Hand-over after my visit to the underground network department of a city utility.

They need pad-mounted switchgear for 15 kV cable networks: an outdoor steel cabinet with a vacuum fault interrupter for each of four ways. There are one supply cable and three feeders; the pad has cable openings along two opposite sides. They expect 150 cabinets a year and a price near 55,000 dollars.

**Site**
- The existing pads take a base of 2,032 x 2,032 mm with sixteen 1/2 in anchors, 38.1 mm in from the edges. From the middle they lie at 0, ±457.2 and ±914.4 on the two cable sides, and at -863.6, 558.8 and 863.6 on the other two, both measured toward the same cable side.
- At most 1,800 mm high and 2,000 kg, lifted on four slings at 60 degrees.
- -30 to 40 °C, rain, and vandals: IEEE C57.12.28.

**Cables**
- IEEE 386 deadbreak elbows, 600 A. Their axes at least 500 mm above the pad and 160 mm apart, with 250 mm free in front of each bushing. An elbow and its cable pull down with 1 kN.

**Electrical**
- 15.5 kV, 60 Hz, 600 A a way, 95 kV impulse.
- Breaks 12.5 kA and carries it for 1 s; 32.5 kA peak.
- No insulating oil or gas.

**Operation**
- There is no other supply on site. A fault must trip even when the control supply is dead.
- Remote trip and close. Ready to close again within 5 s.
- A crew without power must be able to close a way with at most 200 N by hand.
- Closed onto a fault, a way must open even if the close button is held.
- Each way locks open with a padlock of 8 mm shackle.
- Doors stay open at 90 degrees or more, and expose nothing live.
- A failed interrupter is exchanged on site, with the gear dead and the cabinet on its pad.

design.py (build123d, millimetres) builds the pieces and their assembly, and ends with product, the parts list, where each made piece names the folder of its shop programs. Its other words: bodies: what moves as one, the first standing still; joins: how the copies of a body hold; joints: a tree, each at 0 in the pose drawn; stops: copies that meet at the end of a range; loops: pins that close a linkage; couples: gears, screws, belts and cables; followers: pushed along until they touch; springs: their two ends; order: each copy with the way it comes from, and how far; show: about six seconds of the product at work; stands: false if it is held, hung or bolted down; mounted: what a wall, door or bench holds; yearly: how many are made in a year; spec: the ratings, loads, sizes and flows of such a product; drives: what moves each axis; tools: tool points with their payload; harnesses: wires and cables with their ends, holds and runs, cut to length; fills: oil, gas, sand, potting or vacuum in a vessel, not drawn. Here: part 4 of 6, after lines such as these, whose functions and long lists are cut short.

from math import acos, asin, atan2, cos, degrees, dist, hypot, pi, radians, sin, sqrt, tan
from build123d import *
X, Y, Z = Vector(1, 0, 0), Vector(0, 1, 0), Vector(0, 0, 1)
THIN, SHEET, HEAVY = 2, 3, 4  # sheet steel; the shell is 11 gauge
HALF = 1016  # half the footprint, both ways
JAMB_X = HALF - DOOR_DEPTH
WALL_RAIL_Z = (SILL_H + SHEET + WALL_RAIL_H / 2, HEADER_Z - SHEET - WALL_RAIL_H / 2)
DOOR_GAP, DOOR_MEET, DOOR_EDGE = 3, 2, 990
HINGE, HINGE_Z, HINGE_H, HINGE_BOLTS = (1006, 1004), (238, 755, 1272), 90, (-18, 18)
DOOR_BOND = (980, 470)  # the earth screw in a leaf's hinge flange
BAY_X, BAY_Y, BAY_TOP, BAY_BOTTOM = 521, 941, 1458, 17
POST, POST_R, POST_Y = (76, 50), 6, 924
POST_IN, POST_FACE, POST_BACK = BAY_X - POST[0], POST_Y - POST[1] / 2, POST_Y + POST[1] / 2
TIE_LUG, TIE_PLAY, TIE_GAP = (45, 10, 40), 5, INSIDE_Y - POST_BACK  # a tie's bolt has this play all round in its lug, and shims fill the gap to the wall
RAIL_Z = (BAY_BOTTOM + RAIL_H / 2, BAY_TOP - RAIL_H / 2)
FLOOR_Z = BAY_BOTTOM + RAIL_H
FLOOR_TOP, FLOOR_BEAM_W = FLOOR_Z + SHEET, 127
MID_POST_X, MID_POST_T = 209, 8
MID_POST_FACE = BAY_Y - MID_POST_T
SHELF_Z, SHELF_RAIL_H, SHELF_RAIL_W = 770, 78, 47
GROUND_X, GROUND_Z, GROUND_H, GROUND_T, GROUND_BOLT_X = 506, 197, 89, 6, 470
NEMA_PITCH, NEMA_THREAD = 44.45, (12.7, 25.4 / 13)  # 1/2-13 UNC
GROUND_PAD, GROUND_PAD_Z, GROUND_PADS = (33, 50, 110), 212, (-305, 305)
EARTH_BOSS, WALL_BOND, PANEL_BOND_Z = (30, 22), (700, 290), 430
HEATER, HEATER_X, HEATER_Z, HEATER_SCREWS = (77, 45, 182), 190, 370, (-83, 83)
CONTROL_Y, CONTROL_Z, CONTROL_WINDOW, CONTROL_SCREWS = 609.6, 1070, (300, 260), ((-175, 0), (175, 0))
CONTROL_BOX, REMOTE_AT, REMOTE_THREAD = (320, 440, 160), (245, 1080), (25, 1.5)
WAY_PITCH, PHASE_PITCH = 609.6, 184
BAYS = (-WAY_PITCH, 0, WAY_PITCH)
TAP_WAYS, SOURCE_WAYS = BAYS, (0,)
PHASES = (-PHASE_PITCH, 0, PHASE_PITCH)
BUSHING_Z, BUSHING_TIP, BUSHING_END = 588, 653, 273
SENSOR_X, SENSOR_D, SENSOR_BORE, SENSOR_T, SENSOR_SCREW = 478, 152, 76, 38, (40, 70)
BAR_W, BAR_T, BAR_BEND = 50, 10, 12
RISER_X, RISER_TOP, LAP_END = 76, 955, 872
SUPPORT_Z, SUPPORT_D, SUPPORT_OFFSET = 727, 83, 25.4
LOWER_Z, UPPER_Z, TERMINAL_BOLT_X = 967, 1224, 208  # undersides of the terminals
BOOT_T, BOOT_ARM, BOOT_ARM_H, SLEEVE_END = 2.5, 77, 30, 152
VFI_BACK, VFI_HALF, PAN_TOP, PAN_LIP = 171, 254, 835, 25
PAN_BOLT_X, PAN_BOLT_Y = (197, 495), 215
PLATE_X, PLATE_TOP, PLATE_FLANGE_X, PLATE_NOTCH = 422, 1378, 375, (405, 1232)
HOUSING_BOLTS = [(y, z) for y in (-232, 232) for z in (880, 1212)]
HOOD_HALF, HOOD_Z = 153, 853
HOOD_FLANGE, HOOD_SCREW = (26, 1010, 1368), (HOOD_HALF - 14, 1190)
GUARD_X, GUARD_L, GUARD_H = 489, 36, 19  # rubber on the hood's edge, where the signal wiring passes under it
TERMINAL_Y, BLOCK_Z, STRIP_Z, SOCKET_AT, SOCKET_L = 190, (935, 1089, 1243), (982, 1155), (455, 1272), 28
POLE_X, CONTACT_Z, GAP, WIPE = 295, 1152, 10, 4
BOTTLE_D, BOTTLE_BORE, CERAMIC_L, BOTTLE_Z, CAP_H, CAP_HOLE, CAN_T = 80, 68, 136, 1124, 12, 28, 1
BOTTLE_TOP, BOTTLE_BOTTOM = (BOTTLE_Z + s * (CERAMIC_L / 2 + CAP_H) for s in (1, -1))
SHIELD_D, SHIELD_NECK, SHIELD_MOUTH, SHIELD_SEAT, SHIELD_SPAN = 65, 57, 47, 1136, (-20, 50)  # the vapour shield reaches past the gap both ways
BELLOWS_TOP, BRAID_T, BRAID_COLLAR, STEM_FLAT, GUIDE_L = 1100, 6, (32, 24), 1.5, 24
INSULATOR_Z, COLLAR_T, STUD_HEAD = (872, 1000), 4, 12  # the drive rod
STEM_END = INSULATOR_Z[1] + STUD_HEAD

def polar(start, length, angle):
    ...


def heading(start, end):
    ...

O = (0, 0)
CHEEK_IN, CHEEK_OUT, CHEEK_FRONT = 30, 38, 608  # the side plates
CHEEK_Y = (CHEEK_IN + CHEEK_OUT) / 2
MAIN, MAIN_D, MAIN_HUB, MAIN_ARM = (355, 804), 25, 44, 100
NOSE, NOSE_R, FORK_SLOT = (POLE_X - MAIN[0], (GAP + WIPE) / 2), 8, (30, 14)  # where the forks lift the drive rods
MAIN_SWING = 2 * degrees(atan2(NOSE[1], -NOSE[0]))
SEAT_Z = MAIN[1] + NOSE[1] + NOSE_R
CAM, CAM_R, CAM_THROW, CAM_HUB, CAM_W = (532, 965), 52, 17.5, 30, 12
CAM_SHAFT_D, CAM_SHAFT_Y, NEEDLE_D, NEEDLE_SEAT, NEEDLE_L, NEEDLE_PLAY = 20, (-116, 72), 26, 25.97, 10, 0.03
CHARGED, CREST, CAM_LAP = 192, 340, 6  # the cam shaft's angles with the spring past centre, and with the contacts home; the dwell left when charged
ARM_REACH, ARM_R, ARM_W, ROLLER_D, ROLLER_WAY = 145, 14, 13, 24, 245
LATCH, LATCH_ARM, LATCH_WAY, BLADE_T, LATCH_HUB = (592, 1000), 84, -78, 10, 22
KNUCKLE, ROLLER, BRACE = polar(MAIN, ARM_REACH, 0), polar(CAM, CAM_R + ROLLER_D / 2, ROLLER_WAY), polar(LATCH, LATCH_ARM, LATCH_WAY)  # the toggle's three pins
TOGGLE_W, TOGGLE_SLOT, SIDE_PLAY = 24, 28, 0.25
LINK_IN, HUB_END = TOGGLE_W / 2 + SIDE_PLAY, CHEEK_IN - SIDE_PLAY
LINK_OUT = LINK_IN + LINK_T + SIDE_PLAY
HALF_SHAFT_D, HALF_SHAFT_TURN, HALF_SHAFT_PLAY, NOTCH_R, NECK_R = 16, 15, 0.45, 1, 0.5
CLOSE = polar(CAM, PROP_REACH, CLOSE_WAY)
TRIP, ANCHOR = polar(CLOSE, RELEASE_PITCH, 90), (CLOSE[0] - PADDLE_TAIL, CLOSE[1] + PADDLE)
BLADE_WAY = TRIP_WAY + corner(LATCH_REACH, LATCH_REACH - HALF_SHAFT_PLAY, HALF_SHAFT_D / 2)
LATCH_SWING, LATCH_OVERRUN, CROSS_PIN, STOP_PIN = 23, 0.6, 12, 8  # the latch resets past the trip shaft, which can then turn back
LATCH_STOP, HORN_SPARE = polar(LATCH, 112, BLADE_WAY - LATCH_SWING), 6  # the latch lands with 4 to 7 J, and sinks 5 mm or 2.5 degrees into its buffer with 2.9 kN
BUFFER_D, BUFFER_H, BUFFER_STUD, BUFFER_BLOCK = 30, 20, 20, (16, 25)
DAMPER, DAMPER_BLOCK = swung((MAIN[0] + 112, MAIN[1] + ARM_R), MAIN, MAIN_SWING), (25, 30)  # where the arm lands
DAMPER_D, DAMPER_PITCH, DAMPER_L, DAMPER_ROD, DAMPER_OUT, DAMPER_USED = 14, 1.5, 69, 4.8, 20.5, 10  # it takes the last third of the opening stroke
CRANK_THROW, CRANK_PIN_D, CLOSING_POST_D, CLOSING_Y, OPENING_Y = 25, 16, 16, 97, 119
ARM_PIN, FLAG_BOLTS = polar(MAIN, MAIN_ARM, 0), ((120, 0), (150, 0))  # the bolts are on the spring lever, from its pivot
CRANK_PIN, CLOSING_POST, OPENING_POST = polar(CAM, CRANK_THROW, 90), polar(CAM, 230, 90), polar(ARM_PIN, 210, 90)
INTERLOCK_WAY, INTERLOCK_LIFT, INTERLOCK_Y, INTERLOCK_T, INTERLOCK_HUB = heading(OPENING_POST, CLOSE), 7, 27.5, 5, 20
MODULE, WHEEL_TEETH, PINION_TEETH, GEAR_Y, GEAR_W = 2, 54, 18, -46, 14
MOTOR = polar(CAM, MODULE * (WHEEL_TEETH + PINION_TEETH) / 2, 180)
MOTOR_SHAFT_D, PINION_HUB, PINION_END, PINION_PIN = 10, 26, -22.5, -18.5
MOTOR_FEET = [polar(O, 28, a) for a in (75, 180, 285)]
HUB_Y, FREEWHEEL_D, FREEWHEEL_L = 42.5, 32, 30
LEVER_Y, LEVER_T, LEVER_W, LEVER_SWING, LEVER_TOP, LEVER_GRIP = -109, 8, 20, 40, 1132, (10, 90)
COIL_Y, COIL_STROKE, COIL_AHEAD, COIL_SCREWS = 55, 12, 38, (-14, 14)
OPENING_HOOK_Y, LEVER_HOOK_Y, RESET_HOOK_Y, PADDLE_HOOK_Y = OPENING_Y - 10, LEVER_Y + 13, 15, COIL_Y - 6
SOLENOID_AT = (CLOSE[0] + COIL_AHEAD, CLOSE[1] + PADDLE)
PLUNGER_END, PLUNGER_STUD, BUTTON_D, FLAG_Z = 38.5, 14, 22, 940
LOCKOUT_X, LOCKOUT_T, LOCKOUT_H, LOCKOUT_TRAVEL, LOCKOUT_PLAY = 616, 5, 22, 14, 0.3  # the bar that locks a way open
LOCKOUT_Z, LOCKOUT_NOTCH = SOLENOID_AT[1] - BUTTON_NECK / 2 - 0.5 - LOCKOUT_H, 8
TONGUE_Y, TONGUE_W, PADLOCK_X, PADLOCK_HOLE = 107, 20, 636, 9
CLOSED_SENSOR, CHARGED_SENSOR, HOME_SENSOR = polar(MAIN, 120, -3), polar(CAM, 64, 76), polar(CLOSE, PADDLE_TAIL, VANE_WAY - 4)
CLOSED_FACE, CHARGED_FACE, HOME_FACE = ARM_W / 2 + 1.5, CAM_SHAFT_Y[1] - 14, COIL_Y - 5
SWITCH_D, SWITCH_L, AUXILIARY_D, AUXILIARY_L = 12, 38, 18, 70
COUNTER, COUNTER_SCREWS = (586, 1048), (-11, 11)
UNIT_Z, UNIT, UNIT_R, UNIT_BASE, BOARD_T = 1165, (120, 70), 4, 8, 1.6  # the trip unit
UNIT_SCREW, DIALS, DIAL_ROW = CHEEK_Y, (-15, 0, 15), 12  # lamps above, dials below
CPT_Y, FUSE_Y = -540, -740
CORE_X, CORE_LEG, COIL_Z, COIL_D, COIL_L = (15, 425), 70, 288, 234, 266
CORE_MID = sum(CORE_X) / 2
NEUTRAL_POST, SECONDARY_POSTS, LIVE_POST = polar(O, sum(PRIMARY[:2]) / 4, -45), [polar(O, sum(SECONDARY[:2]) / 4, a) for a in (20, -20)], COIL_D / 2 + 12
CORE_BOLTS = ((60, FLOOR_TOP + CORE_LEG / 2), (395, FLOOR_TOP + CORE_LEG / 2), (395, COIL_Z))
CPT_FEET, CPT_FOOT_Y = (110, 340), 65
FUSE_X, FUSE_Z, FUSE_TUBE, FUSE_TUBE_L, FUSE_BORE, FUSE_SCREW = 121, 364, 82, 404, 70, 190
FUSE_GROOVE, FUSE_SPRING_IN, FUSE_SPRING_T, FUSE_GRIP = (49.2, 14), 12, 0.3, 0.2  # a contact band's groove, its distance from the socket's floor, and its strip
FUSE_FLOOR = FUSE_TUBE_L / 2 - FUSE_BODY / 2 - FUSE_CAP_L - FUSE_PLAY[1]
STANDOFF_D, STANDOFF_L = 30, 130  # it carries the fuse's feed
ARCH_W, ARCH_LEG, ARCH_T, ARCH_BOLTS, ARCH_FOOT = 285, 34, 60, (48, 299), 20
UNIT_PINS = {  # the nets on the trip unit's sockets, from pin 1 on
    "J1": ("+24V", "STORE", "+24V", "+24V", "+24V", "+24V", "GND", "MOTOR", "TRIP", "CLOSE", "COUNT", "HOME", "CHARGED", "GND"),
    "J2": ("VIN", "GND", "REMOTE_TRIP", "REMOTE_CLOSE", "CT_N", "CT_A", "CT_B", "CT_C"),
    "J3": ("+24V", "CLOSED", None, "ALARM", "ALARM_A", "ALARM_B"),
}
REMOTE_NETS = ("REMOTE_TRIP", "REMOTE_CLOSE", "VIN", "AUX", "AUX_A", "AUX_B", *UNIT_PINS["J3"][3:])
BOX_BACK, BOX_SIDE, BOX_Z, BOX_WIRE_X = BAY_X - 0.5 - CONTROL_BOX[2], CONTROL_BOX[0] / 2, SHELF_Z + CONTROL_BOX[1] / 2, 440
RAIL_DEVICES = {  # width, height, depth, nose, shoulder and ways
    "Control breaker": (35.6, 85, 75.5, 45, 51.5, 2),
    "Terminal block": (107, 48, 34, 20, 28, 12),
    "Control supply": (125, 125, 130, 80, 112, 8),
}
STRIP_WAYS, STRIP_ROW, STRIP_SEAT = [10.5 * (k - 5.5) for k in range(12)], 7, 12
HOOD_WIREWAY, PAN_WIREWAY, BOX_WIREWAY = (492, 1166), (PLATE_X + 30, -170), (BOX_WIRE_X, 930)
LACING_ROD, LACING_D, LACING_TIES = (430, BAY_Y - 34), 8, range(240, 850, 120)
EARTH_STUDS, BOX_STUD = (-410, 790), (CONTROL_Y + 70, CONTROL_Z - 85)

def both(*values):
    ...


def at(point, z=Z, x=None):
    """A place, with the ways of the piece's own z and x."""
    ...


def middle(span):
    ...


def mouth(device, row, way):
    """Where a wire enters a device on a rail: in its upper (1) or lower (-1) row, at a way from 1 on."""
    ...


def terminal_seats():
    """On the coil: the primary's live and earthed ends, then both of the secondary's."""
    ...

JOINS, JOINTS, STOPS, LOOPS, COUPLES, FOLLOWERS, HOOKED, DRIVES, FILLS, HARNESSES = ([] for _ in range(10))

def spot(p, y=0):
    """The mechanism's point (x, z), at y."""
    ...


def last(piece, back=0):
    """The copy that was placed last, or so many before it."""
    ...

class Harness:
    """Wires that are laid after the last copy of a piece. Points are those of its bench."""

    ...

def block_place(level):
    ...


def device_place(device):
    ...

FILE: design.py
def wire_mechanism(vfi):
    """From the trip unit to motor, coils, counter, switches, socket and terminals."""
    loom, pins = Harness(vfi, "mechanism wiring", "Cap screw M4x12"), UNIT_PINS["J1"]
    loom.ends |= {ref: {"board": last("Trip board"), "ref": ref} for ref in ("J1", "J2")}
    loom.ends["J1"]["fitted_in_place"] = True  # it is crimped onto the units' own leads
    loom.end("motor", last("Charging motor"), "lead", (MOTOR[0] - 8, -CHEEK_OUT - 47, MOTOR[1] + 135), Z, Y)
    for name, s in (("trip", -1), ("close", 1)):
        loom.end(name, last("Solenoid", s < 0), "lead", (SOLENOID_AT[0], s * COIL_Y, SOLENOID_AT[1] + 13.5), Z, X)
    loom.end("count", last("Counter"), "lead", (COUNTER[0] - 10, -CHEEK_OUT - 28, COUNTER[1]), -Y, X)
    for k, (name, place, face) in enumerate((("home", HOME_SENSOR, HOME_FACE), ("charged", CHARGED_SENSOR, CHARGED_FACE))):
        loom.end(name, last("Proximity switch", k), "lead", spot(polar(place, SWITCH_D / 2, 180), face - SWITCH_L + 4), -X)  # away from the latch
    loom.end("socket", last("Control socket"), "solder", spot(SOCKET_AT, HOOD_HALF - 14), -Y, Z, pitch=7)
    loom.ferrules("supply", last("Terminal block"), block_place(2), -1, (1, 2, 3))
    loom.ferrules("remote", last("Terminal block", 1), block_place(1), -1, (1, 2, 3, 4))  # bridged in pairs
    loom.ferrules("sensors", last("Terminal block", 2), block_place(0), -1, range(1, 5))
    loom.ties(last("Motor side plate"), 13, unit=0, rear=1)
    loom.ties(last("Motor side plate"), 6, inner=2)
    loom.ties(last("Spring side plate"), 4, outer=0)
    loom.ties(last("Back plate"), 12, cross=0)
    loom.ties(last("Back plate"), 6, side=1, between=4, high=5)
    loom.ties(last("Hood side"), 6, hood=0, foot=1)
    loom.hold("fork", spot(HOOD_WIREWAY, -HOOD_HALF - 12), Y)
    loom.run("J1", 140, (612, -92, 1179), (590, -65, 1174), "unit")
    loom.run("J2", 105, (612, -88, 1150), (590, -62, 1166), "unit")
    loom.run("trip", 90, (586, -52, 1145), "unit")
    loom.run("count", 150, (578, -76, 1070), (582, -70, 1130), "unit")
    loom.run("unit", 56, "rear")
    loom.run("rear", 140, (484, -66, 1170), spot(HOOD_WIREWAY, -125), "fork", cover="ties")
    loom.run("fork", 70, (484, -184, 1188), "supply")
    loom.run("fork", 80, (492, -178, 1145), "hood", 125, "foot", 115, (488, -168, 925), "sensors")
    loom.run("hood", 85, (490, -168, 1066), "remote")
    loom.run("rear", 125, (458, -66, 1152), "motor")
    loom.run("rear", 150, (455, -56, 1195), (432, -48, 1238), "cross")
    loom.run("cross", 90, "side", 80, "socket")
    loom.run("cross", 140, (430, 8, 1228), "between", 135, (440, -15, 1060), "inner", 86, (516, -2, 1034), "charged")
    loom.run("inner", 98, (520, -8, 1036), "home")
    loom.run("cross", 115, (428, 45, 1236), "high")
    loom.run("high", 142, (450, 52, 1168), "outer", 90, (568, 48, 1150), "close")
    for k, (load, colour, amps) in enumerate((("MOTOR", "blue", 2.5), ("TRIP", "orange", 0.4), ("CLOSE", "yellow", 0.4), ("COUNT", "white", 0.05)), 1):
        loom.wire("AWG20", amps, (pins[k - 1], "red", f"J1.{k}", f"{load.lower()}.1"), (load, colour, f"J1.{pins.index(load) + 1}", f"{load.lower()}.2"))
    for signal, plus, minus in (("HOME", 5, 7), ("CHARGED", 6, 14)):
        loom.cable("3x0.14 cable", 3, "J1", signal.lower(), ("+24V", plus, 1, "brown", 0.02), ("GND", minus, 2, "blue", 0.02), (signal, pins.index(signal) + 1, 3, "black", 0.001))
    loom.wire("AWG18", 3, ("VIN", "red", "J2.1", "supply.1"), ("GND", "black", "J2.2", "supply.3"))
    loom.wire("AWG18", 1, *((f"CT_{phase}", "grey", f"J2.{k + 5}", f"sensors.{k}") for k, phase in enumerate("ABC", 1)), ("CT_N", "black", "J2.5", "sensors.4"))
    for k, (net, colour) in enumerate((("REMOTE_TRIP", "violet"), ("REMOTE_CLOSE", "brown")), 1):
        loom.wire("AWG20", 0.01, (net, colour, f"J2.{k + 2}", f"remote.{2 * k - 1}"), (net, colour, f"remote.{2 * k}", f"socket.{k}"))
    loom.wire("AWG18", 0.01, ("VIN", "red", "supply.2", "socket.3"))


def wire_star(vfi):
    """The one earth of a way's control circuit. It stays on the sensors when the trip unit is unplugged."""
    loom = Harness(vfi, "star earth", "Cap screw M4x12")
    loom.ferrules("star", last("Terminal block", 2), block_place(0), -1, [6])
    loom.end("frame", last("Bolt M10x20", 3), "ring M10", (PLATE_X, *HOUSING_BOLTS[0]), Z, X)
    loom.run("star", 148, (478, -198, 948), (440, -228, 946), "frame")
    loom.wire("AWG14 600 V", 0, ("CT_N", "green", "star.1", "frame.1"))


def wire_signals(vfi):
    """Two dry changeover contacts, by way of the strips to the socket: the auxiliary switch on the lower strip, the trip alarm on the upper."""
    loom = Harness(vfi, "signal wiring", "Cap screw M4x12")
    loom.ends["J3"] = {"board": last("Trip board"), "ref": "J3", "fitted_in_place": True}
    loom.end("switch", last("Auxiliary switch"), "lead", spot(CLOSED_SENSOR, CLOSED_FACE + AUXILIARY_L), Y, X)
    loom.end("socket", last("Control socket"), "solder", spot(polar(SOCKET_AT, 12, 0), HOOD_HALF - 14), -Y, Z, pitch=4)
    loom.ties(last("Mechanism hood"), 8, front=0, wall=1, foot=2)
    loom.ties(last("Back plate"), 8, under=2, low=6, high=7)
    loom.ties(last("Back plate"), 5, behind=3)
    loom.wire("AWG20", 0.01, ("+24V", "orange", "J3.1", "switch.1"), ("CLOSED", "blue", "J3.2", "switch.2"))
    for k, (name, ways, source, first) in enumerate((("closed", STRIP_WAYS[6:9], "switch", 3), ("tripped", STRIP_WAYS[2:5], "J3", 4))):
        screws = [(PLATE_X + STRIP_SEAT, TERMINAL_Y + STRIP_ROW, STRIP_Z[k] + z) for z in ways]
        loom.end(name, last("Terminal strip", 1 - k), "fork M3", screws, Y, X)
        for n, colour in enumerate(("white", "red", "green")):
            net, way = REMOTE_NETS[3 + 3 * k + n], f"{name}.{n + 1}"
            loom.wire("AWG20", 0.5, (net, colour, f"{source}.{first + n}", way), (net, colour, way, f"socket.{REMOTE_NETS.index(net) + 1}"))
    loom.run("J3", 150, (608, 102, 1165), (565, 133, 1165), "front", 150, (482, 145, 1140), (490, 147, 1075), "wall", 150, "foot", cover="ties")
    loom.run("front", 165, (482, 136, 1190), (472, 112, 1250), "socket")
    loom.run("foot", 150, (486, 147, 842), (455, 158, 836), "under", 98, (442, 219, 892), "low", cover="ties")
    loom.run("switch", 108, (462, 92, 820), (434, 84, 852), "behind", 96, (427, 150, 846), "under", dressed=True)
    loom.run("low", 78, (436, 230, 975), "closed")
    loom.run("low", 145, (446, 236, 1000), "high", 82, (436, 230, 1105), "tripped")


def wire_remote(way, number):
    """From the plug on an interrupter's socket to the socket in the barrier."""
    loom, (y, z) = Harness(way, "remote lead", "Bolt M6x12"), REMOTE_AT
    loom.end("plug", f"Control socket-{number}", "M40 16", spot(SOCKET_AT, HOOD_HALF + SOCKET_L / 2), Y, exit=way.way(-Z))
    loom.end("barrier", f"Remote socket-{number}", "solder", (BAY_X - 12, y, z), -X)
    loom.run("plug", 215, (445, y - 10, z + 50), "barrier")
    colours = "violet", "brown", "red", "white", "pink", "green", "grey", "blue", "yellow"
    loom.cable("9x0.5 cable", 8, "plug", "barrier", *((net, k, k, colour, 0.5) for k, (net, colour) in enumerate(zip(REMOTE_NETS, colours), 1)))


def wire_sensors(way):
    """Ways 4 to 6 of the lowest block are bridged as the star point."""
    loom = Harness(way, "sensor wiring", "Thick grommet")
    loom.ferrules("block", last("Terminal block", 2), block_place(0), 1, range(1, 7))
    loom.ties(last("VFI pan"), 8, far=0, mid=1, near=2)
    loom.hold("fork", (*PAN_WIREWAY, SHELF_Z - 20), Z)
    for k, (y, phase) in enumerate(zip(PHASES, "ABC"[::way.side])):
        loom.end(f"ct{k}", last("Current sensor", 2 - k), "lead", (SENSOR_X - SENSOR_T / 2, y, BUSHING_Z + 80), Z, Y)
        pin = "ABC".index(phase) + 1
        loom.wire("AWG16 600 V", 1, (f"CT_{phase}", "white", f"ct{k}.1", f"block.{pin}"), ("CT_N", "black", f"ct{k}.2", f"block.{pin + 3}"))
    loom.run("ct2", 145, (455, 172, 745), "far", 114, "mid", 73, "near", 150, (452, -120, 738), (452, -155, 722), "fork")
    loom.run("ct1", 145, (455, -10, 745), "near")
    loom.run("ct0", 90, "fork", 200, (*PAN_WIREWAY, 800), (488, -200, 868), "block")


def wire_fuse(line):
    """The source's first phase feeds the transformer through the fuse. Both leads are bound to insulators with glass tape."""
    seat = FUSE_Y + FUSE_TUBE / 2 - 1
    feed, link = (Harness(line, name, "Bolt M10x30") for name in ("fuse feed", "primary lead"))
    feed.end("riser", last("Bolt M10x25"), "ring M10", (RISER_X - BAR_T, PHASES[0], SUPPORT_Z + SUPPORT_OFFSET), -Y, -X)
    feed.end("fuse", "Bolt M6x16-2", "ring M6", (FUSE_X + FUSE_SCREW, seat, FUSE_Z), -X, Y)
    feed.hold("standoff", (RISER_X - 20, BAYS[0] + STANDOFF_D / 2 + 3, SUPPORT_Z), Z, by="tape", on="Lead standoff-1")
    feed.hold("tube", (FUSE_X, seat + 4, FUSE_Z), X, by="tape", on="Fuse tube-1")
    feed.run("riser", 440, (60, -300, 754), (56, -565, 760), "standoff", 410, (60, -680, 420), "tube", 182, "fuse", dressed=True)
    feed.wire("6 mm2 silicone 15 kV", 0.5, ("A", "red", "riser.1", "fuse.1"))
    link.end("fuse", "Bolt M6x16-1", "ring M6", (FUSE_X - FUSE_SCREW, seat, FUSE_Z), -Z, Y)
    link.end("coil", "Terminal screw-1", "ring M6", (CORE_MID, CPT_Y - LIVE_POST, COIL_Z), -X, -Y)
    link.hold("deck", (100, FUSE_Y + ARCH_T / 2 + 3, COIL_Z), X, by="tape", on="Fuse support-1")
    link.run("fuse", 210, (-45, -700, 298), "deck", 120, "coil", dressed=True)
    link.wire("6 mm2 silicone 15 kV", 0.5, ("H1", "red", "fuse.1", "coil.1"))


def wire_earth(line, bolts):
    """Copper from ground bus to ground bus, under a pad's bolt at each end: 12.5 kA for a second."""
    loom, y = Harness(line, "ground link", "Bolt M10x25"), GROUND_PADS[1]
    loom.row("floor", "Floor-1", 17, range(9, 13))
    for name, bolt, s, tie in zip(("source", "tap"), bolts, (1, -1), ("floor12", "floor9")):
        loom.end(name, bolt, "ring M10", (s * (GROUND_X - GROUND_T), y, GROUND_PAD_Z), Y, X * -s)
        loom.run(name, 275, (s * 450, y + 95, 170), tie, dressed=True)
    loom.wire("120 mm2", 0, ("PE", "green-yellow", "source.1", "tap.1"))


def wire_panel(end, bolt):
    """From under a ground pad's bolt up to the back of the bushing panel."""
    loom, y = Harness(end, "panel bond", "Bolt M10x20"), end.side * GROUND_PADS[0]
    loom.end("bus", bolt, "ring M10", (GROUND_X - GROUND_T, y, GROUND_PAD_Z), Z, -X)
    loom.end("panel", last("Bolt M10x20"), "ring M10", (BAY_X - EARTH_BOSS[1], y, PANEL_BOND_Z), -Z, -X)
    loom.run("bus", 200, (478, y, 320), "panel", dressed=True)
    loom.wire("120 mm2", 0, ("PE", "green-yellow", "bus.1", "panel.1"))


def wire_shell(end, bolt):
    """From the ground bus's end, through the lower panel's notch, to the boss on a side wall."""
    loom, (x, z) = Harness(end, "shell bond", "Bolt M10x20"), WALL_BOND
    loom.end("bus", bolt, "ring M10", (GROUND_BOLT_X, GROUND_T - POST_FACE, GROUND_Z + NEMA_PITCH / 2), Z, Y)
    loom.end("wall", last("Bolt M10x20"), "ring M10", (x, SHEET + EARTH_BOSS[1] - HALF, z), -X, Y)
    loom.run("bus", 288, (485, -884, z - 16), (525, -884, z), (565, -890, z), (645, -968, z), "wall", dressed=True)
    loom.wire("120 mm2", 0, ("PE", "green-yellow", "bus.1", "wall.1"))


def wire_door(end, s, name, hinge_screw):
    """A leaf's earth strap hangs along the hinge, so that it mostly twists."""
    loom, (x, z) = Harness(end, f"{name} strap", "Cap screw M6x16"), DOOR_BOND
    loom.end("jamb", hinge_screw, "ring M6", (JAMB_X - SHEET, s * (HINGE[1] - 2), HINGE_Z[0] + HINGE_BOLTS[1]), Z, -X)
    loom.end("leaf", last("Earth screw"), "ring M6", (x, s * (DOOR_EDGE - SHEET), z), -Z, Y * -s)
    loom.run("jamb", 290, (940, s * 945, 320), (975, s * 925, 385), "leaf")
    loom.wire("16 mm2 flex", 0, ("PE", "green-yellow", "jamb.1", "leaf.1"))

def wire_mains(end, studs):
    """120 V from the transformer to the breaker, and on to heaters and supply. The block's ways are bridged: 4 to 6 earth, 7 to 9 neutral, 10 to 12 line."""
    loom, face = Harness(end, "mains wiring", "Control supply"), CORE_MID + COIL_L / 2
    breaker, block, supply = ((last(device), device_place(device)) for device in RAIL_DEVICES)
    loom.ties("Floor-1", 11, coil=-1)
    for k, (name, (y, z), aside, length) in enumerate(zip(("H2", "X1", "X2"), (NEUTRAL_POST, *SECONDARY_POSTS), (92, 112, 102), (155, 260, 210)), 2):
        loom.end(name, f"Terminal screw-{k}", "ring M6", (face, CPT_Y + y, COIL_Z + z), Y, X)
        loom.run(name, length, (face + 8, CPT_Y + aside, COIL_Z + z - 30), (face + 15, CPT_Y + 100, 135), "coil")
    loom.end("frame", "Bolt M8x16-4", "ring M8", (CPT_FEET[1], CPT_Y + CPT_FOOT_Y, FLOOR_TOP + SHEET), Y, Z)
    for name, stud, y in zip(("bond", "earth"), studs, EARTH_STUDS):
        loom.end(name, stud, "ring M8", (GROUND_X - GROUND_T, y, GROUND_Z), Y, -X)
    loom.end("box", last("Nut M8"), "ring M8", (BOX_BACK + THIN, *BOX_STUD), -Y, X)
    for k, x in enumerate(both(HEATER_X), 1):
        loom.end(f"heater{k}", f"Heater-{k}", "lead", (x + 25, MID_POST_FACE - 9, HEATER_Z - HEATER[2] / 2 + 16), -Z)
    loom.ferrules("inlet", *breaker, -1, (1, 2))
    loom.ferrules("loads", *block, -1, range(4, 13))
    loom.row("floor", "Floor-1", 12, range(6))
    loom.row("floor", "Floor-1", 9, range(6, 9), dressed=False)
    for k, z in enumerate(LACING_TIES):
        loom.hold(f"rod{k}", (LACING_ROD[0], LACING_ROD[1] - LACING_D / 2 - 8, z), Z, tie="Lacing rod-1")
    loom.ties("Control box-1", 16, entry=0)
    loom.run("frame", 100, "coil", 135, "floor0")
    loom.run("bond", 195, (480, -375, 185), (440, -375, 125), "floor0")
    loom.run("floor5", 296, (430, 867, 125), "rod0")
    for k in range(1, len(LACING_TIES)):
        loom.run(f"rod{k - 1}", LACING_TIES.step + 3, f"rod{k}")
    loom.run(f"rod{k}", 315, (434, 865, 915), spot(BOX_WIREWAY, CONTROL_Y + BOX_SIDE), "entry", cover="ties")
    loom.run("heater1", 248, (-160, 890, 150), "floor6")
    loom.run("heater2", 268, (225, 890, 150), "floor8", 238, (400, 878, 125), "rod0")
    loom.run("earth", 155, (465, 865, 190), "rod0")
    loom.run("entry", 250, (395, 640, 950), (440, 690, 1005), "inlet")
    loom.run("entry", 235, (400, 615, 945), (445, 650, 1010), "loads")
    loom.run("entry", 115, (372, 635, 957), "box")
    loom.wire("AWG10 600 V", 7, ("X1", "black", "X1.1", "inlet.2"), ("X2", "white", "X2.1", "inlet.1"))
    loom.wire("AWG10 600 V", 0, ("X2", "green", "X2.1", "frame.1"), ("H2", "green", "H2.1", "bond.1"))
    loom.wire("AWG14 600 V", 0, ("PE", "green-yellow", "earth.1", "box.1"), ("PE", "green-yellow", "box.1", "loads.3"))
    for k in (1, 2):
        loom.cable("3x1.5 cable", 7.1, "loads", f"heater{k}", ("L", k + 6, 1, "black", 1.3), ("N", k + 3, 2, "white", 1.3), ("PE", k, 3, "green-yellow", 0))

    links = Harness(end, "box wiring", "Control supply")
    links.ferrules("breaker", *breaker, 1, (1, 2))
    links.ferrules("block", *block, 1, (6, 8, 9, 10, 11))
    links.ferrules("supply", *supply, 1, (6, 7, 8))
    links.ties("Control box-1", 8, top=1)
    links.run("breaker", 135, (440, 712, 1128), (427, 684, 1120), "block", 185, (440, 660, 1160), "top", 155, (498, 570, 1180), "supply")
    links.wire("AWG14 600 V", 7, ("L", "black", "breaker.2", "block.5"), ("N", "white", "breaker.1", "block.3"))
    links.wire("AWG14 600 V", 4.5, ("L", "black", "block.4", "supply.3"), ("N", "white", "block.2", "supply.2"), ("PE", "green-yellow", "block.1", "supply.1"))


def wire_supply(source, tap):
    """24 V to each interrupter from an output of its own. Ways 1 and 2, and 3 and 4, of each top block are bridged."""
    loom, row = Harness(source, "24 V wiring", "Control supply"), -TERMINAL_Y - mouth("Terminal block", 1, 1)[1]

    def drop(end, number, y, **sides):
        """Down to the block from a tie on either side of it."""
        loom.bench = end.end(end.side, y)
        loom.ferrules(f"way{number}", f"Terminal block-{len(BLOCK_Z) * number}", block_place(2), 1, (1, 3))
        for tie, s in sides.items():
            loom.run(tie, 305, (486, row + s * 42, 1394), (468, row + s * 12, 1380), (474, row + s * 4, 1240), f"way{number}")
        loom.wire("AWG16 600 V", 2.6, ("VIN", "red", f"supply.{number}", f"way{number}.1"), ("GND", "black", f"supply.{number + 4}", f"way{number}.2"))
        loom.bench = end

    loom.ferrules("supply", last("Control supply"), device_place("Control supply"), -1, range(1, 9))
    loom.ties("Control box-1", 11, side=2, shoulder=3)
    loom.run("supply", 305, (506, 525, 975), (465, 500, 932), spot(BOX_WIREWAY, CONTROL_Y - BOX_SIDE), (440, 418, 955), "side", 163, "shoulder", cover="ties")
    loom.row("near", "End rail-3", 5, range(3, 6))
    loom.row("near", "End rail-3", 9, range(6, 8))
    loom.row("rail", "Side rail-3", 9, range(4))
    loom.run("shoulder", 335, (455, 420, 1364), (475, 370, 1396), "near5")
    loom.run("shoulder", 285, (452, 445, 1364), (472, 468, 1398), "near6", cover="ties")
    loom.run("near7", 345, (490, 820, 1392), (425, 880, 1394), (370, 912, 1392), "rail3", dressed=True)
    drop(source, 1, SOURCE_WAYS[0], near3=1)
    loom.bench = tap
    loom.row("far", "End rail-4", 7, range(6))
    loom.run("rail0", 345, (370, -912, 1392), (425, -880, 1394), (490, -820, 1392), "far0", dressed=True)
    loom.run("rail0", 355, (385, -900, 1394), (435, -865, 1370), (465, -830, 1300), (474, -821, 1240), "way4")
    drop(tap, 2, TAP_WAYS[0], far5=-1)
    drop(tap, 3, TAP_WAYS[1], far2=-1)
    drop(tap, 4, TAP_WAYS[2])


def build_bottle(poles, y, phase):
    """A vacuum bottle, stacked from its moving end and brazed shut in one firing."""
    bottle, stem, body = poles.aside(f"bottle {phase}"), poles.aside(f"stem {phase}"), f"contact {phase}"

    def level(z, way=Z):
        return at((POLE_X, y, z), way)

    lower_cap = bottle.fit("End cap", level(BOTTLE_BOTTOM + CAP_H, -Z))
    bellows = bottle.fit("Bellows", level(BOTTLE_BOTTOM + CAN_T), Z * 30, braze=lower_cap)
    moving = stem.fit("Moving stem", level(CONTACT_Z), body=body)
    stem.fit("Bellows shield", level(BELLOWS_TOP), Z * -100, body=body, braze=moving)
    moving_tip = stem.fit("Contact", level(CONTACT_Z, -Z), Z * 20, body=body, braze=moving)
    bottle.mount(stem, Z * 110)
    ceramic = bottle.fit("Ceramic tube", level(BOTTLE_BOTTOM + CAP_H), Z * 110, braze=lower_cap)
    bottle.fit("Vapour shield", level(SHIELD_SEAT, -Z), Z * 90, braze=ceramic)
    head = poles.aside(f"fixed end {phase}")
    fixed = head.fit("Fixed stem", level(CONTACT_Z))
    head.fit("End cap", level(BOTTLE_TOP - CAP_H), Z * -60, braze=[fixed, ceramic])
    fixed_tip = head.fit("Contact", level(CONTACT_Z), Z * -20, braze=fixed)
    bottle.mount(head, Z * 60)
    bottle.fit("Stem guide", level(BOTTLE_BOTTOM), Z * -70, glue=lower_cap)
    braid = bottle.fit("Braid", Pos(POLE_X, y, LOWER_Z + BAR_T), Z * -40, body=body, crimp=moving)
    poles.mount(bottle, Z * -16, X * -200)
    poles.hook(braid, None, (TERMINAL_BOLT_X, y, LOWER_Z + BAR_T + BRAID_T / 2), body, (POLE_X, y, STEM_END + BRAID_T / 2))
    poles.joint(body, "slide", None, (POLE_X, y, BOTTLE_BOTTOM + 10), Z, (-GAP, 0))
    poles.stop(body, 0, moving_tip, fixed_tip)
    poles.hook(bellows, None, (POLE_X, y, BOTTLE_BOTTOM + CAN_T), body, (POLE_X, y, BELLOWS_TOP))  # its top is brazed to the bellows shield
    FILLS.append({"in": ceramic, "of": "vacuum", "litres": 0.3})


def build_poles(vfi):
    """The housing with its upper terminals, bottles, braids and drive rods."""
    poles = vfi.aside("poles")
    lengths = "Long", "Middle", "Short"
    inserts = [poles.place("Threaded insert", seat) for seat in [at((TERMINAL_BOLT_X, y, LOWER_Z)) for y in PHASES] + [at((PLATE_X - HEAVY, y, z), X) for y, z in HOUSING_BOLTS]]
    uppers = [poles.place(f"{length} upper terminal", Pos(POLE_X, y, UPPER_Z)) for y, length in zip(PHASES, lengths)]
    poles.step(inserts + uppers)
    housing = poles.fit("Pole housing", Pos(VFI_BACK, 0, PAN_TOP), X * 30, overmould=inserts + uppers)
    FILLS.append({"in": housing, "of": "silicone gel", "litres": 0.04})  # over the three bolts in its head
    for y, phase, length, upper in zip(PHASES, "ABC"[::vfi.side], lengths, uppers):
        body = f"contact {phase}"
        if length != "Short":  # the boot covers the short one
            poles.fit(f"{length} sleeve", Pos(SLEEVE_END, y, UPPER_Z + BAR_T / 2), X * -260, crimp=upper)  # it is shrunk on by heat
        build_bottle(poles, y, phase)
        poles.screw("Bolt M10x30", [(POLE_X, y, UPPER_Z + BAR_T)], Z)
        rod = poles.aside(f"drive rod {phase}")
        studs = [rod.place(stud, Pos(POLE_X, y, z), body) for stud, z in zip(("Spring stud", "Stem stud"), INSULATOR_Z)]
        rod.step(studs)
        rod.fit("Drive insulator", Pos(POLE_X, y, INSULATOR_Z[0]), X * 40, body=body, overmould=studs)
        poles.mount(rod, Z * -250)
    return poles


def link_place(start, end, y=0):
    """Midway between two of the mechanism's points, with x along the line through them."""
    return Pos((Vector(spot(start, y)) + Vector(spot(end, y))) / 2) * Rot(0, -heading(start, end), 0)


def damper_place(height):
    return Pos(spot(DAMPER)) * Rot(0, -MAIN_SWING, 0) * Pos(0, 0, height)


def buffer_place():
    """Square to the blade of the tripped latch."""
    way = Vector(spot(polar(O, 1, BLADE_WAY - LATCH_SWING + 90)))
    return at(Vector(spot(LATCH_STOP)) - way * BUFFER_H, way, Y.cross(way))


def pin_links(bench, point, body):
    pin = bench.fit("Link pin", Pos(spot(point)), Y * 60, body=body)
    bench.fit("Circlip", at(spot(point, -LINK_OUT), -Y), Y * -30, body=body, snap=pin)
    return pin


def build_linkage(vfi, tray, plates):
    """Main shaft, levers, toggle and damper. Gives the three forks, the roller and its pin."""
    seat = vfi.fit("Damper block", damper_place(0), X * 200, weld=plates)
    for s, plate in zip((-1, 1), plates):
        vfi.fit("Main bush", at(spot(MAIN, s * CHEEK_IN), Y * -s), Y * -s * 20, Z * 80, press=plate)
        vfi.fit("Main bush", at(spot(MAIN, s * VFI_HALF), Y * s), Y * s * 30, press=tray)
    up, place = damper_place(0).z_axis.direction, damper_place(DAMPER_OUT - DAMPER_USED)
    damper = [vfi.place("Damper", place), vfi.place("Damper rod", place, "damper")]
    vfi.step(damper, up * 45, X * 220)
    toggle = vfi.aside("toggle linkage")
    lever = toggle.fit("Main lever", Pos(spot(MAIN)), body="main shaft")
    toggle.fit("Toggle link", link_place(KNUCKLE, ROLLER), Z * 40, body="toggle")
    toggle.fit("Knuckle pin", at(spot(KNUCKLE, -TOGGLE_W / 2), Y), Y * 40, body="main shaft", press=lever)
    roller = toggle.fit("Roller", at(spot(ROLLER, -ARM_W / 2), Y), Z * 40, body="toggle")  # it turns on its pin
    toggle.fit("Brace link", [link_place(ROLLER, BRACE, s * LINK_IN) * Rot(-90 * s, 0, 0) for s in (-1, 1)], Z * 40, body="brace")
    knee = pin_links(toggle, ROLLER, "toggle")
    vfi.mount(toggle, X * 350)
    main = vfi.aside("spring lever")
    spring_lever = main.fit("Spring lever", Pos(spot(MAIN, OPENING_Y)), body="main shaft")
    main.fit("Position flag", Pos(spot(MAIN, OPENING_Y + 5)), Y * 20, body="main shaft")
    main.screw("Bolt M6x12", [(MAIN[0] + u, OPENING_Y + 5 + THIN, MAIN[1] + v) for u, v in FLAG_BOLTS], Y, body="main shaft")
    vfi.mount(main, X * 300)
    forks = vfi.fit("Pole lever", [Pos(spot(MAIN, y)) for y in both(PHASE_PITCH)], X * -220, body="main shaft")
    bar = vfi.fit("Main shaft", Pos(spot(MAIN)), Y * 530, body="main shaft")
    forks.insert(1, lever)
    for hub, y in zip((*forks, spring_lever), (*PHASES, OPENING_Y - 7)):
        vfi.fit("Spring pin 8x40", Pos(MAIN[0], y, MAIN[1] - 20), Z * 60, body="main shaft", press=[hub, bar])

    vfi.joint("main shaft", "hinge", None, spot(MAIN), -Y, (0, MAIN_SWING))
    vfi.joint("toggle", "hinge", "main shaft", spot(KNUCKLE), -Y)
    vfi.joint("brace", "hinge", "toggle", spot(ROLLER), -Y)
    vfi.joint("damper", "slide", None, place.position, up, (0, DAMPER_USED + 0.2))
    vfi.stop("main shaft", MAIN_SWING, lever, seat)
    return forks, roller, knee


def build_cam_shaft(vfi, plates):
    """The cam, and the crank on which the closing spring pulls. Gives the cam."""
    body = "cam shaft"
    for s, plate in zip((-1, 1), plates):
        vfi.fit("Needle bearing", at(spot(CAM, s * (CHEEK_IN + SIDE_PLAY)), Y * s), Y * s * 20, press=plate)
    cam = vfi.fit("Closing cam", Pos(spot(CAM)), Z * 40, X * 160, body=body)
    bar = vfi.fit("Cam shaft", Pos(spot(CAM)), Y * -200, body=body)
    crank = vfi.aside("crank")
    web = crank.fit("Spring crank", Pos(spot(CAM)), body=body)
    crank.fit("Crank pin", Pos(spot(CRANK_PIN)), Y * 20, body=body, press=web)
    vfi.mount(crank, Y * 40)
    for hub, y in ((cam, 18), (web, HUB_Y + 8)):
        vfi.fit("Spring pin 6x30", at((CAM[0] - CAM_HUB / 2, y, CAM[1]), X), X * 130, body=body, press=[hub, bar])
    vfi.joint(body, "hinge", None, spot(CAM), -Y, after={"close button": COIL_STROKE, "interlock": INTERLOCK_LIFT})  # it turns one way only, and waits for the button only once charged
    return cam


def build_latches(vfi, plates, knee):
    """The trip latch on which the toggle is braced, its buffer, both half shafts with their releases, the interlock and the lockout."""
    latch = vfi.fit("Trip latch", Pos(spot(LATCH)), X * 55, Z * -40, X * 120, body="trip latch")
    stop = vfi.fit("Latch buffer", buffer_place(), buffer_place().z_axis.direction * (BUFFER_STUD + 1), Z * 130)
    pin_links(vfi, BRACE, "trip latch")
    vfi.fit("Latch pin", Pos(spot(LATCH)), Y * -160, press=plates)
    close = vfi.fit("Close shaft", Pos(spot(CLOSE)), Y * -115, body="close shaft")
    interlock = vfi.fit("Close interlock", Pos(spot(OPENING_POST)), Vector(spot(polar(O, 16, INTERLOCK_WAY + 90))), Z * 280, body="interlock")
    for s, plate in zip((-1, 1), plates):
        vfi.fit("Trip bearing", at(spot(TRIP, s * (CHEEK_OUT - SIDE_PLAY)), Y * -s), Y * s * 20, press=plate)
    vfi.fit("Trip shaft", Pos(spot(TRIP)), Y * 115, body="trip shaft")
    for name, place in (("Opening post", OPENING_POST), ("Closing post", CLOSING_POST)):
        vfi.fit(name, Pos(spot(place)), Y * 90, press=plates)
    anchor = vfi.fit("Spring anchor", Pos(spot(ANCHOR)), Y * -110, press=plates)
    vfi.spring("Reset spring", RESET_HOOK_Y, "trip latch", "interlock")
    lockout = vfi.fit("Lockout bar", Pos(LOCKOUT_X, 0, LOCKOUT_Z), Z * 10.5, X * 60, body="lockout")  # the buttons keep it in its cradles
    build_release(vfi, -1, "trip", TRIP)
    build_release(vfi, 1, "close", CLOSE, after={"interlock": INTERLOCK_LIFT})

    vfi.joint("trip latch", "hinge", None, spot(LATCH), Y, (-LATCH_OVERRUN, LATCH_SWING), after={"trip button": COIL_STROKE, "cam shaft": CHARGED + 2 * CAM_LAP})  # it trips wherever the cam stands, and the main shaft swings with it
    vfi.joint("interlock", "hinge", None, spot(OPENING_POST), -Y, (0, INTERLOCK_LIFT + 1))
    vfi.loop("brace", "trip latch", spot(BRACE), Y)
    vfi.follow("interlock", -1, interlock, knee)
    vfi.stop("trip latch", -LATCH_OVERRUN, latch, anchor)
    vfi.stop("trip latch", LATCH_SWING, latch, stop)
    vfi.stop("interlock", 0, interlock, close)
    vfi.joint("lockout", "slide", None, (LOCKOUT_X + LOCKOUT_T / 2, 0, LOCKOUT_Z + LOCKOUT_H / 2), -Y, (0, LOCKOUT_TRAVEL), after={"trip button": COIL_STROKE}, holds_by=[lockout, last("Trip button")])
    for travel in (0, LOCKOUT_TRAVEL):
        vfi.stop("lockout", travel, lockout, plates[1])


def build_motor_drive(vfi):
    """Worm gear motor, spur pair and freewheel. The worm keeps the spring from running back; past centre the shaft runs 12 degrees ahead onto its prop, and the motor stops in 3."""
    body = "cam shaft"
    hub = vfi.aside("wheel")
    wheel = hub.fit("Gear wheel", Pos(spot(CAM, -HUB_Y)), body=body)
    hub.fit("Freewheel", at(spot(CAM, -HUB_Y), -Y), Y * 40, body=body, press=wheel, clamp=last("Cam shaft"))  # its rollers clamp the shaft to charge; to close, the shaft runs ahead of wheel and motor
    vfi.mount(hub, Y * -90)
    drive = vfi.aside("gear motor")
    motor = [drive.place("Charging motor", Pos(spot(MOTOR, -CHEEK_OUT))), drive.place("Motor shaft", Pos(spot(MOTOR, -CHEEK_OUT)), "pinion")]
    drive.step(motor)
    pinion = drive.fit("Pinion", Pos(spot(MOTOR, GEAR_Y)), Y * 40, body="pinion")
    drive.fit("Spring pin 4x24", at((MOTOR[0] - 12, GEAR_Y + PINION_PIN, MOTOR[1]), X), X * 60, body="pinion", press=[pinion, motor[1]])
    vfi.mount(drive, Y * -60)
    vfi.screw("Cap screw M6x16", [(MOTOR[0] + u, -CHEEK_IN, MOTOR[1] + v) for u, v in MOTOR_FEET], Y, Y * 17)
    vfi.joint("pinion", "hinge", None, spot(MOTOR, -80), -Y)
    COUPLES.append({"follows": vfi.named("pinion"), "drive": vfi.named(body), "ratio": -WHEEL_TEETH / PINION_TEETH, "between": [pinion, wheel]})
    DRIVES.append({"joint": vfi.named(body), "by": motor, "rated": 23, "peak": 45, "speed": 60, "brake": False})  # charging takes 19 N m on average, 27 at most


def build_hand_drive(vfi):
    """Five or six pushes of up to 170 N charge the spring through a second freewheel; the last ends where the prop lands, and the lever goes home on closing."""
    body, handle = "charging lever", vfi.aside("lever")
    lever = handle.fit("Charging lever", Pos(spot(CAM, LEVER_Y)), body=body)
    handle.fit("Lever freewheel", at(spot(CAM, -HUB_Y - FREEWHEEL_L - 0.5), -Y), Y * 40, body=body, press=lever)
    vfi.mount(handle, Y * -60)
    vfi.fit("Charge flag", Pos(spot(CAM, CAM_SHAFT_Y[0])) * Rot(0, CHARGED, 0), Y * -20, body="cam shaft")
    vfi.screw("Bolt M8x16", [spot(CAM, CAM_SHAFT_Y[0] - THIN)], -Y, body="cam shaft")
    vfi.joint(body, "hinge", None, spot(CAM, LEVER_Y), Y, (0, LEVER_SWING))
    for angle in (0, LEVER_SWING):
        vfi.stop(body, angle, lever, last("Latch pin"))


def build_release(vfi, s, name, pivot, after=None):
    """A half shaft's paddle, and the solenoid whose plunger is also the push button's stem."""
    flip, coil = Rot(90 - 90 * s, 0, 0), SOLENOID_AT
    latch, button = f"{name} shaft", f"{name} button"
    paddle = vfi.fit("Close paddle" if s > 0 else "Paddle", Pos(spot(pivot, s * COIL_Y)) * flip, Y * s * 40, body=latch)
    vfi.fit("Spring pin 4x24", at((pivot[0] - 12, s * (CHEEK_OUT + 7), pivot[1]), X), X * 100, body=latch, press=[last(latch.capitalize()), paddle])
    vfi.spring("Paddle spring", s * PADDLE_HOOK_Y, latch, turned=90 - 90 * s)
    unit = [vfi.place("Solenoid", Pos(spot(coil, s * COIL_Y)) * flip), vfi.place("Solenoid plunger", Pos(spot(coil, s * COIL_Y)), button)]
    vfi.step(unit, Z * 15, X * 100)
    vfi.screw("Cap screw M4x12", [(coil[0] + d, s * CHEEK_IN, coil[1]) for d in COIL_SCREWS], Y * -s, Y * -s * 15, X * 80)
    vfi.fit(button.capitalize(), at((coil[0] + PLUNGER_END, s * COIL_Y, coil[1]), X), X * 30, body=button)

    vfi.joint(button, "slide", None, spot(coil, s * COIL_Y), -X, (0, COIL_STROKE), after)
    vfi.joint(latch, "hinge", None, spot(pivot), Y * -s, (0, HALF_SHAFT_TURN + 0.2))
    vfi.follow(latch, -1, paddle, unit[1])
    DRIVES.append({"joint": vfi.named(button), "by": unit, "rated": 30, "peak": 60, "speed": 800, "brake": False})  # on its needles the trip shaft takes 13 N, and 24 N with the latch face dry


def build_controls(vfi, rail):
    """Trip unit, counter and terminals."""
    facing = {"z": X, "x": Y}
    vfi.fit("Trip unit base", at((CHEEK_FRONT, 0, UNIT_Z), **facing), X * 50)
    vfi.fit("Trip board", at((CHEEK_FRONT + UNIT_BASE - BOARD_T, 0, UNIT_Z), **facing), X * 50)
    vfi.fit("Trip unit lid", at((CHEEK_FRONT + UNIT_BASE + 16, 0, UNIT_Z), -X, -Y), X * 50)
    vfi.screw("Cap screw M4x35", [(CHEEK_FRONT + UNIT_BASE + 16, y, UNIT_Z) for y in both(UNIT_SCREW)], X)
    vfi.fit("Counter", Pos(spot(COUNTER, -CHEEK_OUT)) * Rot(180, 0, 0), X * 90)
    vfi.screw("Cap screw M4x12", [(COUNTER[0] + d, -CHEEK_IN, COUNTER[1]) for d in COUNTER_SCREWS], Y, Y * 15, X * 80)
    vfi.fit("Terminal strip", [at((PLATE_X, TERMINAL_Y, z), X, Z) for z in STRIP_Z], X * 120, snap=rail)
    vfi.fit("Control socket", at(spot(SOCKET_AT, HOOD_HALF), Y, Z), Y * 120)
    vfi.screw("Cap screw M4x12", [spot(polar(SOCKET_AT, 33, a), HOOD_HALF + 6) for a in (45, 225)], Y)


def build_vfi(way):
    vfi = way.aside("interrupter")
    tray = vfi.fit("VFI pan", Pos(VFI_BACK, 0, SHELF_Z))
    back = vfi.fit("Back plate", Pos(PLATE_X, 0, PAN_TOP), Z * 30, weld=tray)
    plates = [vfi.fit(name, Pos(spot(MAIN, y)), X * 220, weld=[tray, back]) for name, y in zip(("Motor side plate", "Spring side plate"), both(CHEEK_Y))]
    vfi.fit("Buffer block", buffer_place(), X * 60, weld=plates)
    vfi.fit("Lockout staple", Pos(PADLOCK_X, TONGUE_Y - LOCKOUT_TRAVEL, LOCKOUT_Z - 2 * LOCKOUT_PLAY), Y * 40, weld=plates[1])
    rail = vfi.fit("Terminal rail", at((PLATE_X, -TERMINAL_Y, BLOCK_Z[1]), X, Z), X * 200, weld=back)
    strips = vfi.fit("Strip rail", at((PLATE_X, TERMINAL_Y, middle(STRIP_Z)), X, Z), X * 200, weld=back)
    forks, roller, knee = build_linkage(vfi, tray, plates)
    FOLLOWERS.append({"joint": vfi.named("main shaft"), "between": [roller, build_cam_shaft(vfi, plates)], "pushed": True})
    vfi.follow("damper", -1, last("Damper rod"), forks[1])
    vfi.fit("Auxiliary switch", at(spot(CLOSED_SENSOR, CLOSED_FACE), -Y), Y * 32, X * 100)  # the main lever's arm works it
    vfi.fit("Proximity switch", [at(spot(CHARGED_SENSOR, CHARGED_FACE), Y), at(spot(HOME_SENSOR, HOME_FACE), Y)], Y * -30, X * 120)
    vfi.screw("Switch nut", [spot(place, CHEEK_OUT) for place in (HOME_SENSOR, CHARGED_SENSOR)], Y)
    build_motor_drive(vfi)
    build_latches(vfi, plates, knee)
    build_hand_drive(vfi)
    for name, y, body in (("Opening spring", OPENING_HOOK_Y, "main shaft"), ("Closing spring", CLOSING_Y, "cam shaft"), ("Lever spring", LEVER_HOOK_Y, "charging lever")):
        vfi.spring(name, y, body)
    seats = []
    for y, phase in zip(PHASES, "ABC"[::vfi.side]):
        seats.append(vfi.fit("Spring seat", Pos(POLE_X, y, SEAT_Z), Z * 40, body=f"wipe {phase}"))
        spring = vfi.fit("Contact spring", Pos(POLE_X, y, SEAT_Z + COLLAR_T), Z * 40, body=f"contact {phase}")
        vfi.hook(spring, f"wipe {phase}", (POLE_X, y, SEAT_Z + COLLAR_T), f"contact {phase}", (POLE_X, y, INSULATOR_Z[0] - COLLAR_T))
    vfi.mount(build_poles(vfi), Z * 620)
    vfi.screw("Bolt M10x20", [(PLATE_X, y, z) for y, z in HOUSING_BOLTS], X)
    for y, phase, seat, lever in zip(PHASES, "ABC"[::vfi.side], seats, forks):
        (nut,) = vfi.screw("Lock nut", [(POLE_X, y, SEAT_Z - 2 * NOSE_R - WIPE)], -Z, body=f"contact {phase}")
        vfi.joint(f"wipe {phase}", "slide", f"contact {phase}", (POLE_X, y, SEAT_Z + 10), Z, (-WIPE, 0))
        vfi.follow(f"contact {phase}", 1, nut, lever)
        vfi.follow(f"wipe {phase}", -1, seat, lever)
    hood = vfi.aside("hood")
    sheet = hood.fit("Mechanism hood", Pos(PLATE_X, 0, HOOD_Z))
    hood.fit("Hood side", Pos(PLATE_X, 0, HOOD_Z), Y * -40, weld=sheet)
    hood.fit("Edge guard", Pos(GUARD_X, HOOD_HALF - THIN / 2, HOOD_Z), Z * -30, clamp=sheet)
    vfi.mount(hood, X * 240)
    vfi.screw("Bolt M6x12", [(PLATE_X + THIN, y, HOOD_SCREW[1]) for y in both(HOOD_SCREW[0])], X)
    vfi.fit("Thin grommet", at(spot(HOOD_WIREWAY, -HOOD_HALF), Y), Y * -20)
    vfi.fit("Terminal block", [block_place(level) for level in range(len(BLOCK_Z))], X * 120, snap=rail)
    build_controls(vfi, strips)
    wire_mechanism(vfi)
    wire_star(vfi)
    wire_signals(vfi)
    return vfi


def build_frame(line):
    """The welded frame of the high-voltage bay."""
    ends = {s: line.end(s) for s in (1, -1)}
    beam = line.fit("Floor beam", Pos(0, 0, FLOOR_Z))
    ties = [end.fit("Floor tie", Pos(FLOOR_BEAM_W / 2, 0, FLOOR_Z), Z * 100, weld=beam) for end in ends.values()]
    sides = {s: [end.fit("Side rail", Pos(0, BAY_Y, RAIL_Z[0]), Y * 100, weld=beam)] for s, end in ends.items()}
    sills = {s: end.fit("End rail", Pos(BAY_X, 0, RAIL_Z[0]), X * 60, weld=tie) for (s, end), tie in zip(ends.items(), ties)}
    floor = line.fit("Floor", Pos(0, 0, FLOOR_Z), Z * 30, weld=[beam, *ties, *sills.values(), *(rails[0] for rails in sides.values())])
    rod = line.fit("Lacing rod", Pos(*LACING_ROD, FLOOR_Z), Z * 30, weld=floor)
    posts = {}
    for s, end in ends.items():
        for t, hand in ((1, "Right"), (-1, "Left")):
            posts[s, s * t] = end.fit(f"{hand} corner post", Pos(POST_IN + POST[0] / 2, t * POST_Y, 0), X * 100, weld=[sills[s], sides[s * t][0]])
            end.fit("Tie lug", [Pos(BAY_X, t * (POST_BACK - TIE_LUG[1] / 2), z) for z in WALL_RAIL_Z], X * 30, weld=posts[s, s * t])
    for s, end in ends.items():
        sides[s].append(end.fit("Side rail", Pos(0, BAY_Y, RAIL_Z[1]), Y * 100, weld=[posts[t, s] for t in ends] + [rod] * (s > 0)))
        end.fit("End rail", Pos(BAY_X, 0, RAIL_Z[1]), X * 60, weld=[posts[s, t] for t in ends])
        rail = end.fit("Front shelf rail", Pos(BAY_X, 0, SHELF_Z), X * 60, weld=[posts[s, t] for t in ends])
        end.fit("Nut bar", Pos(PAN_BOLT_X[1], 0, SHELF_Z - HEAVY), Z * -10, X * -60, weld=rail)  # nut bars are only tacked beside each hole
    box = line.fit("Control box", at((BOX_BACK, CONTROL_Y, BOX_Z), X), X * 180, weld="Front shelf rail-1")  # in a bay that has no way
    line.fit("Control rail", at((BOX_BACK + THIN, CONTROL_Y, CONTROL_Z), X), X * 180, weld=box)
    for s, end in ends.items():
        for t in ends:
            end.fit("Post strip", Pos(POST_IN, t * (BAY_Y - SHEET / 2), FLOOR_Z), Y * t * 60, weld=posts[s, s * t])
        far, near = (Pos(MID_POST_X, t * (MID_POST_FACE + MID_POST_T / 2), FLOOR_Z) for t in ends)
        upright = end.fit("Middle post", far, Y * 60, weld=sides[s])
        rail = end.fit("Rear shelf rail", Pos(VFI_BACK, 0, SHELF_Z), Y * -1900, weld=upright)
        end.fit("Nut bar", Pos(PAN_BOLT_X[0], 0, SHELF_Z - HEAVY), Z * -10, X * 60, weld=rail)
        end.fit("Middle post", near, Y * -60, weld=[*sides[-s], rail])


def build_control_power(line):
    """Transformer and fuse on the floor of the bay, and heaters on its middle posts."""
    coil, unit, holder = line.aside("coil"), line.aside("transformer"), line.aside("fuse holder")
    axis = at((CORE_MID, CPT_Y, COIL_Z), X)
    secondary, primary = (coil.fit(name, axis, X * 280) for name in ("Secondary winding", "Primary winding"))
    seats = [axis * seat for seat in terminal_seats()]
    terminals = [coil.fit("Coil terminal", seat, seat.z_axis.direction * 30, solder=lead) for seat, lead in zip(seats, (primary, primary, secondary, secondary))]
    core = unit.fit("Core", Pos(CORE_MID, CPT_Y, COIL_Z))
    coil.fit("Coil body", axis, Z * 250, overmould=[secondary, primary, *terminals], glue=core)
    for seat in seats:
        coil.fit("Terminal screw", seat, seat.z_axis.direction * 30)
    unit.mount(coil, X * 280)
    unit.fit("Core yoke", Pos(CORE_X[1], CPT_Y, COIL_Z), X * 30)
    for s, name in ((-1, "Front core clamp"), (1, "Rear core clamp")):
        unit.fit(name, Pos(CORE_MID, CPT_Y + s * CORE_LEG / 2, FLOOR_TOP), Y * s * 100)
    for s, name in ((1, "Bolt M8x90"), (-1, "Nut M8")):
        unit.screw(name, [spot(p, CPT_Y + s * (CORE_LEG / 2 + SHEET)) for p in CORE_BOLTS], Y * s, Y * s * 100)
    line.mount(unit, Z * 10, X * 520)
    support = holder.fit("Fuse support", Pos(0, FUSE_Y, FLOOR_TOP))
    holder.fit("Fuse tube", Pos(FUSE_X, FUSE_Y, FUSE_Z), Z * 30, glue=support)
    fuse = holder.fit("Fuse", Pos(FUSE_X, FUSE_Y, FUSE_Z), X * 400)
    for s, name in ((-1, "load"), (1, "line")):
        contact, seat = line.aside(f"{name} fuse contact"), at((FUSE_X + s * FUSE_TUBE_L / 2, FUSE_Y, FUSE_Z), X * -s, Z * s)
        contact.fit("Fuse spring", seat * Pos(0, 0, FUSE_FLOOR + FUSE_SPRING_IN), X * -s * 30, snap=contact.fit("Fuse contact", seat), clamp=fuse)
        holder.mount(contact, X * s * 60)
    holder.screw("Bolt M6x16", [(FUSE_X + d, FUSE_Y + FUSE_TUBE / 2 - 1, FUSE_Z) for d in both(FUSE_SCREW)], Y)
    line.mount(holder, Z * 10, X * 640)
    feet = [(x, CPT_Y + d) for x in CPT_FEET for d in both(CPT_FOOT_Y)]
    line.screw("Bolt M8x16", [(x, y, FLOOR_TOP + SHEET) for x, y in feet], Z, Z * 25)
    line.screw("Bolt M8x40", [(x, FUSE_Y, FLOOR_TOP + ARCH_FOOT) for x in ARCH_BOLTS], Z)
    line.screw("Nut M8", [(x, y, FLOOR_Z) for x, y in feet] + [(x, FUSE_Y, FLOOR_Z - beam) for x, beam in zip(ARCH_BOLTS, (SHEET, 0))], -Z)
    line.fit("Lead standoff", at((VFI_BACK, BAYS[0], SUPPORT_Z), -X), Z * 100)
    line.screw("Bolt M10x20", [(VFI_BACK + HEAVY, BAYS[0], SUPPORT_Z)], X, X * 100, Z * 800)
    line.fit("Heater", [Pos(x, MID_POST_FACE, HEATER_Z) for x in both(HEATER_X)], Y * -60)
    line.screw("Cap screw M4x12", [(x, MID_POST_FACE - 4, HEATER_Z + d) for x in both(HEATER_X) for d in HEATER_SCREWS], -Y)
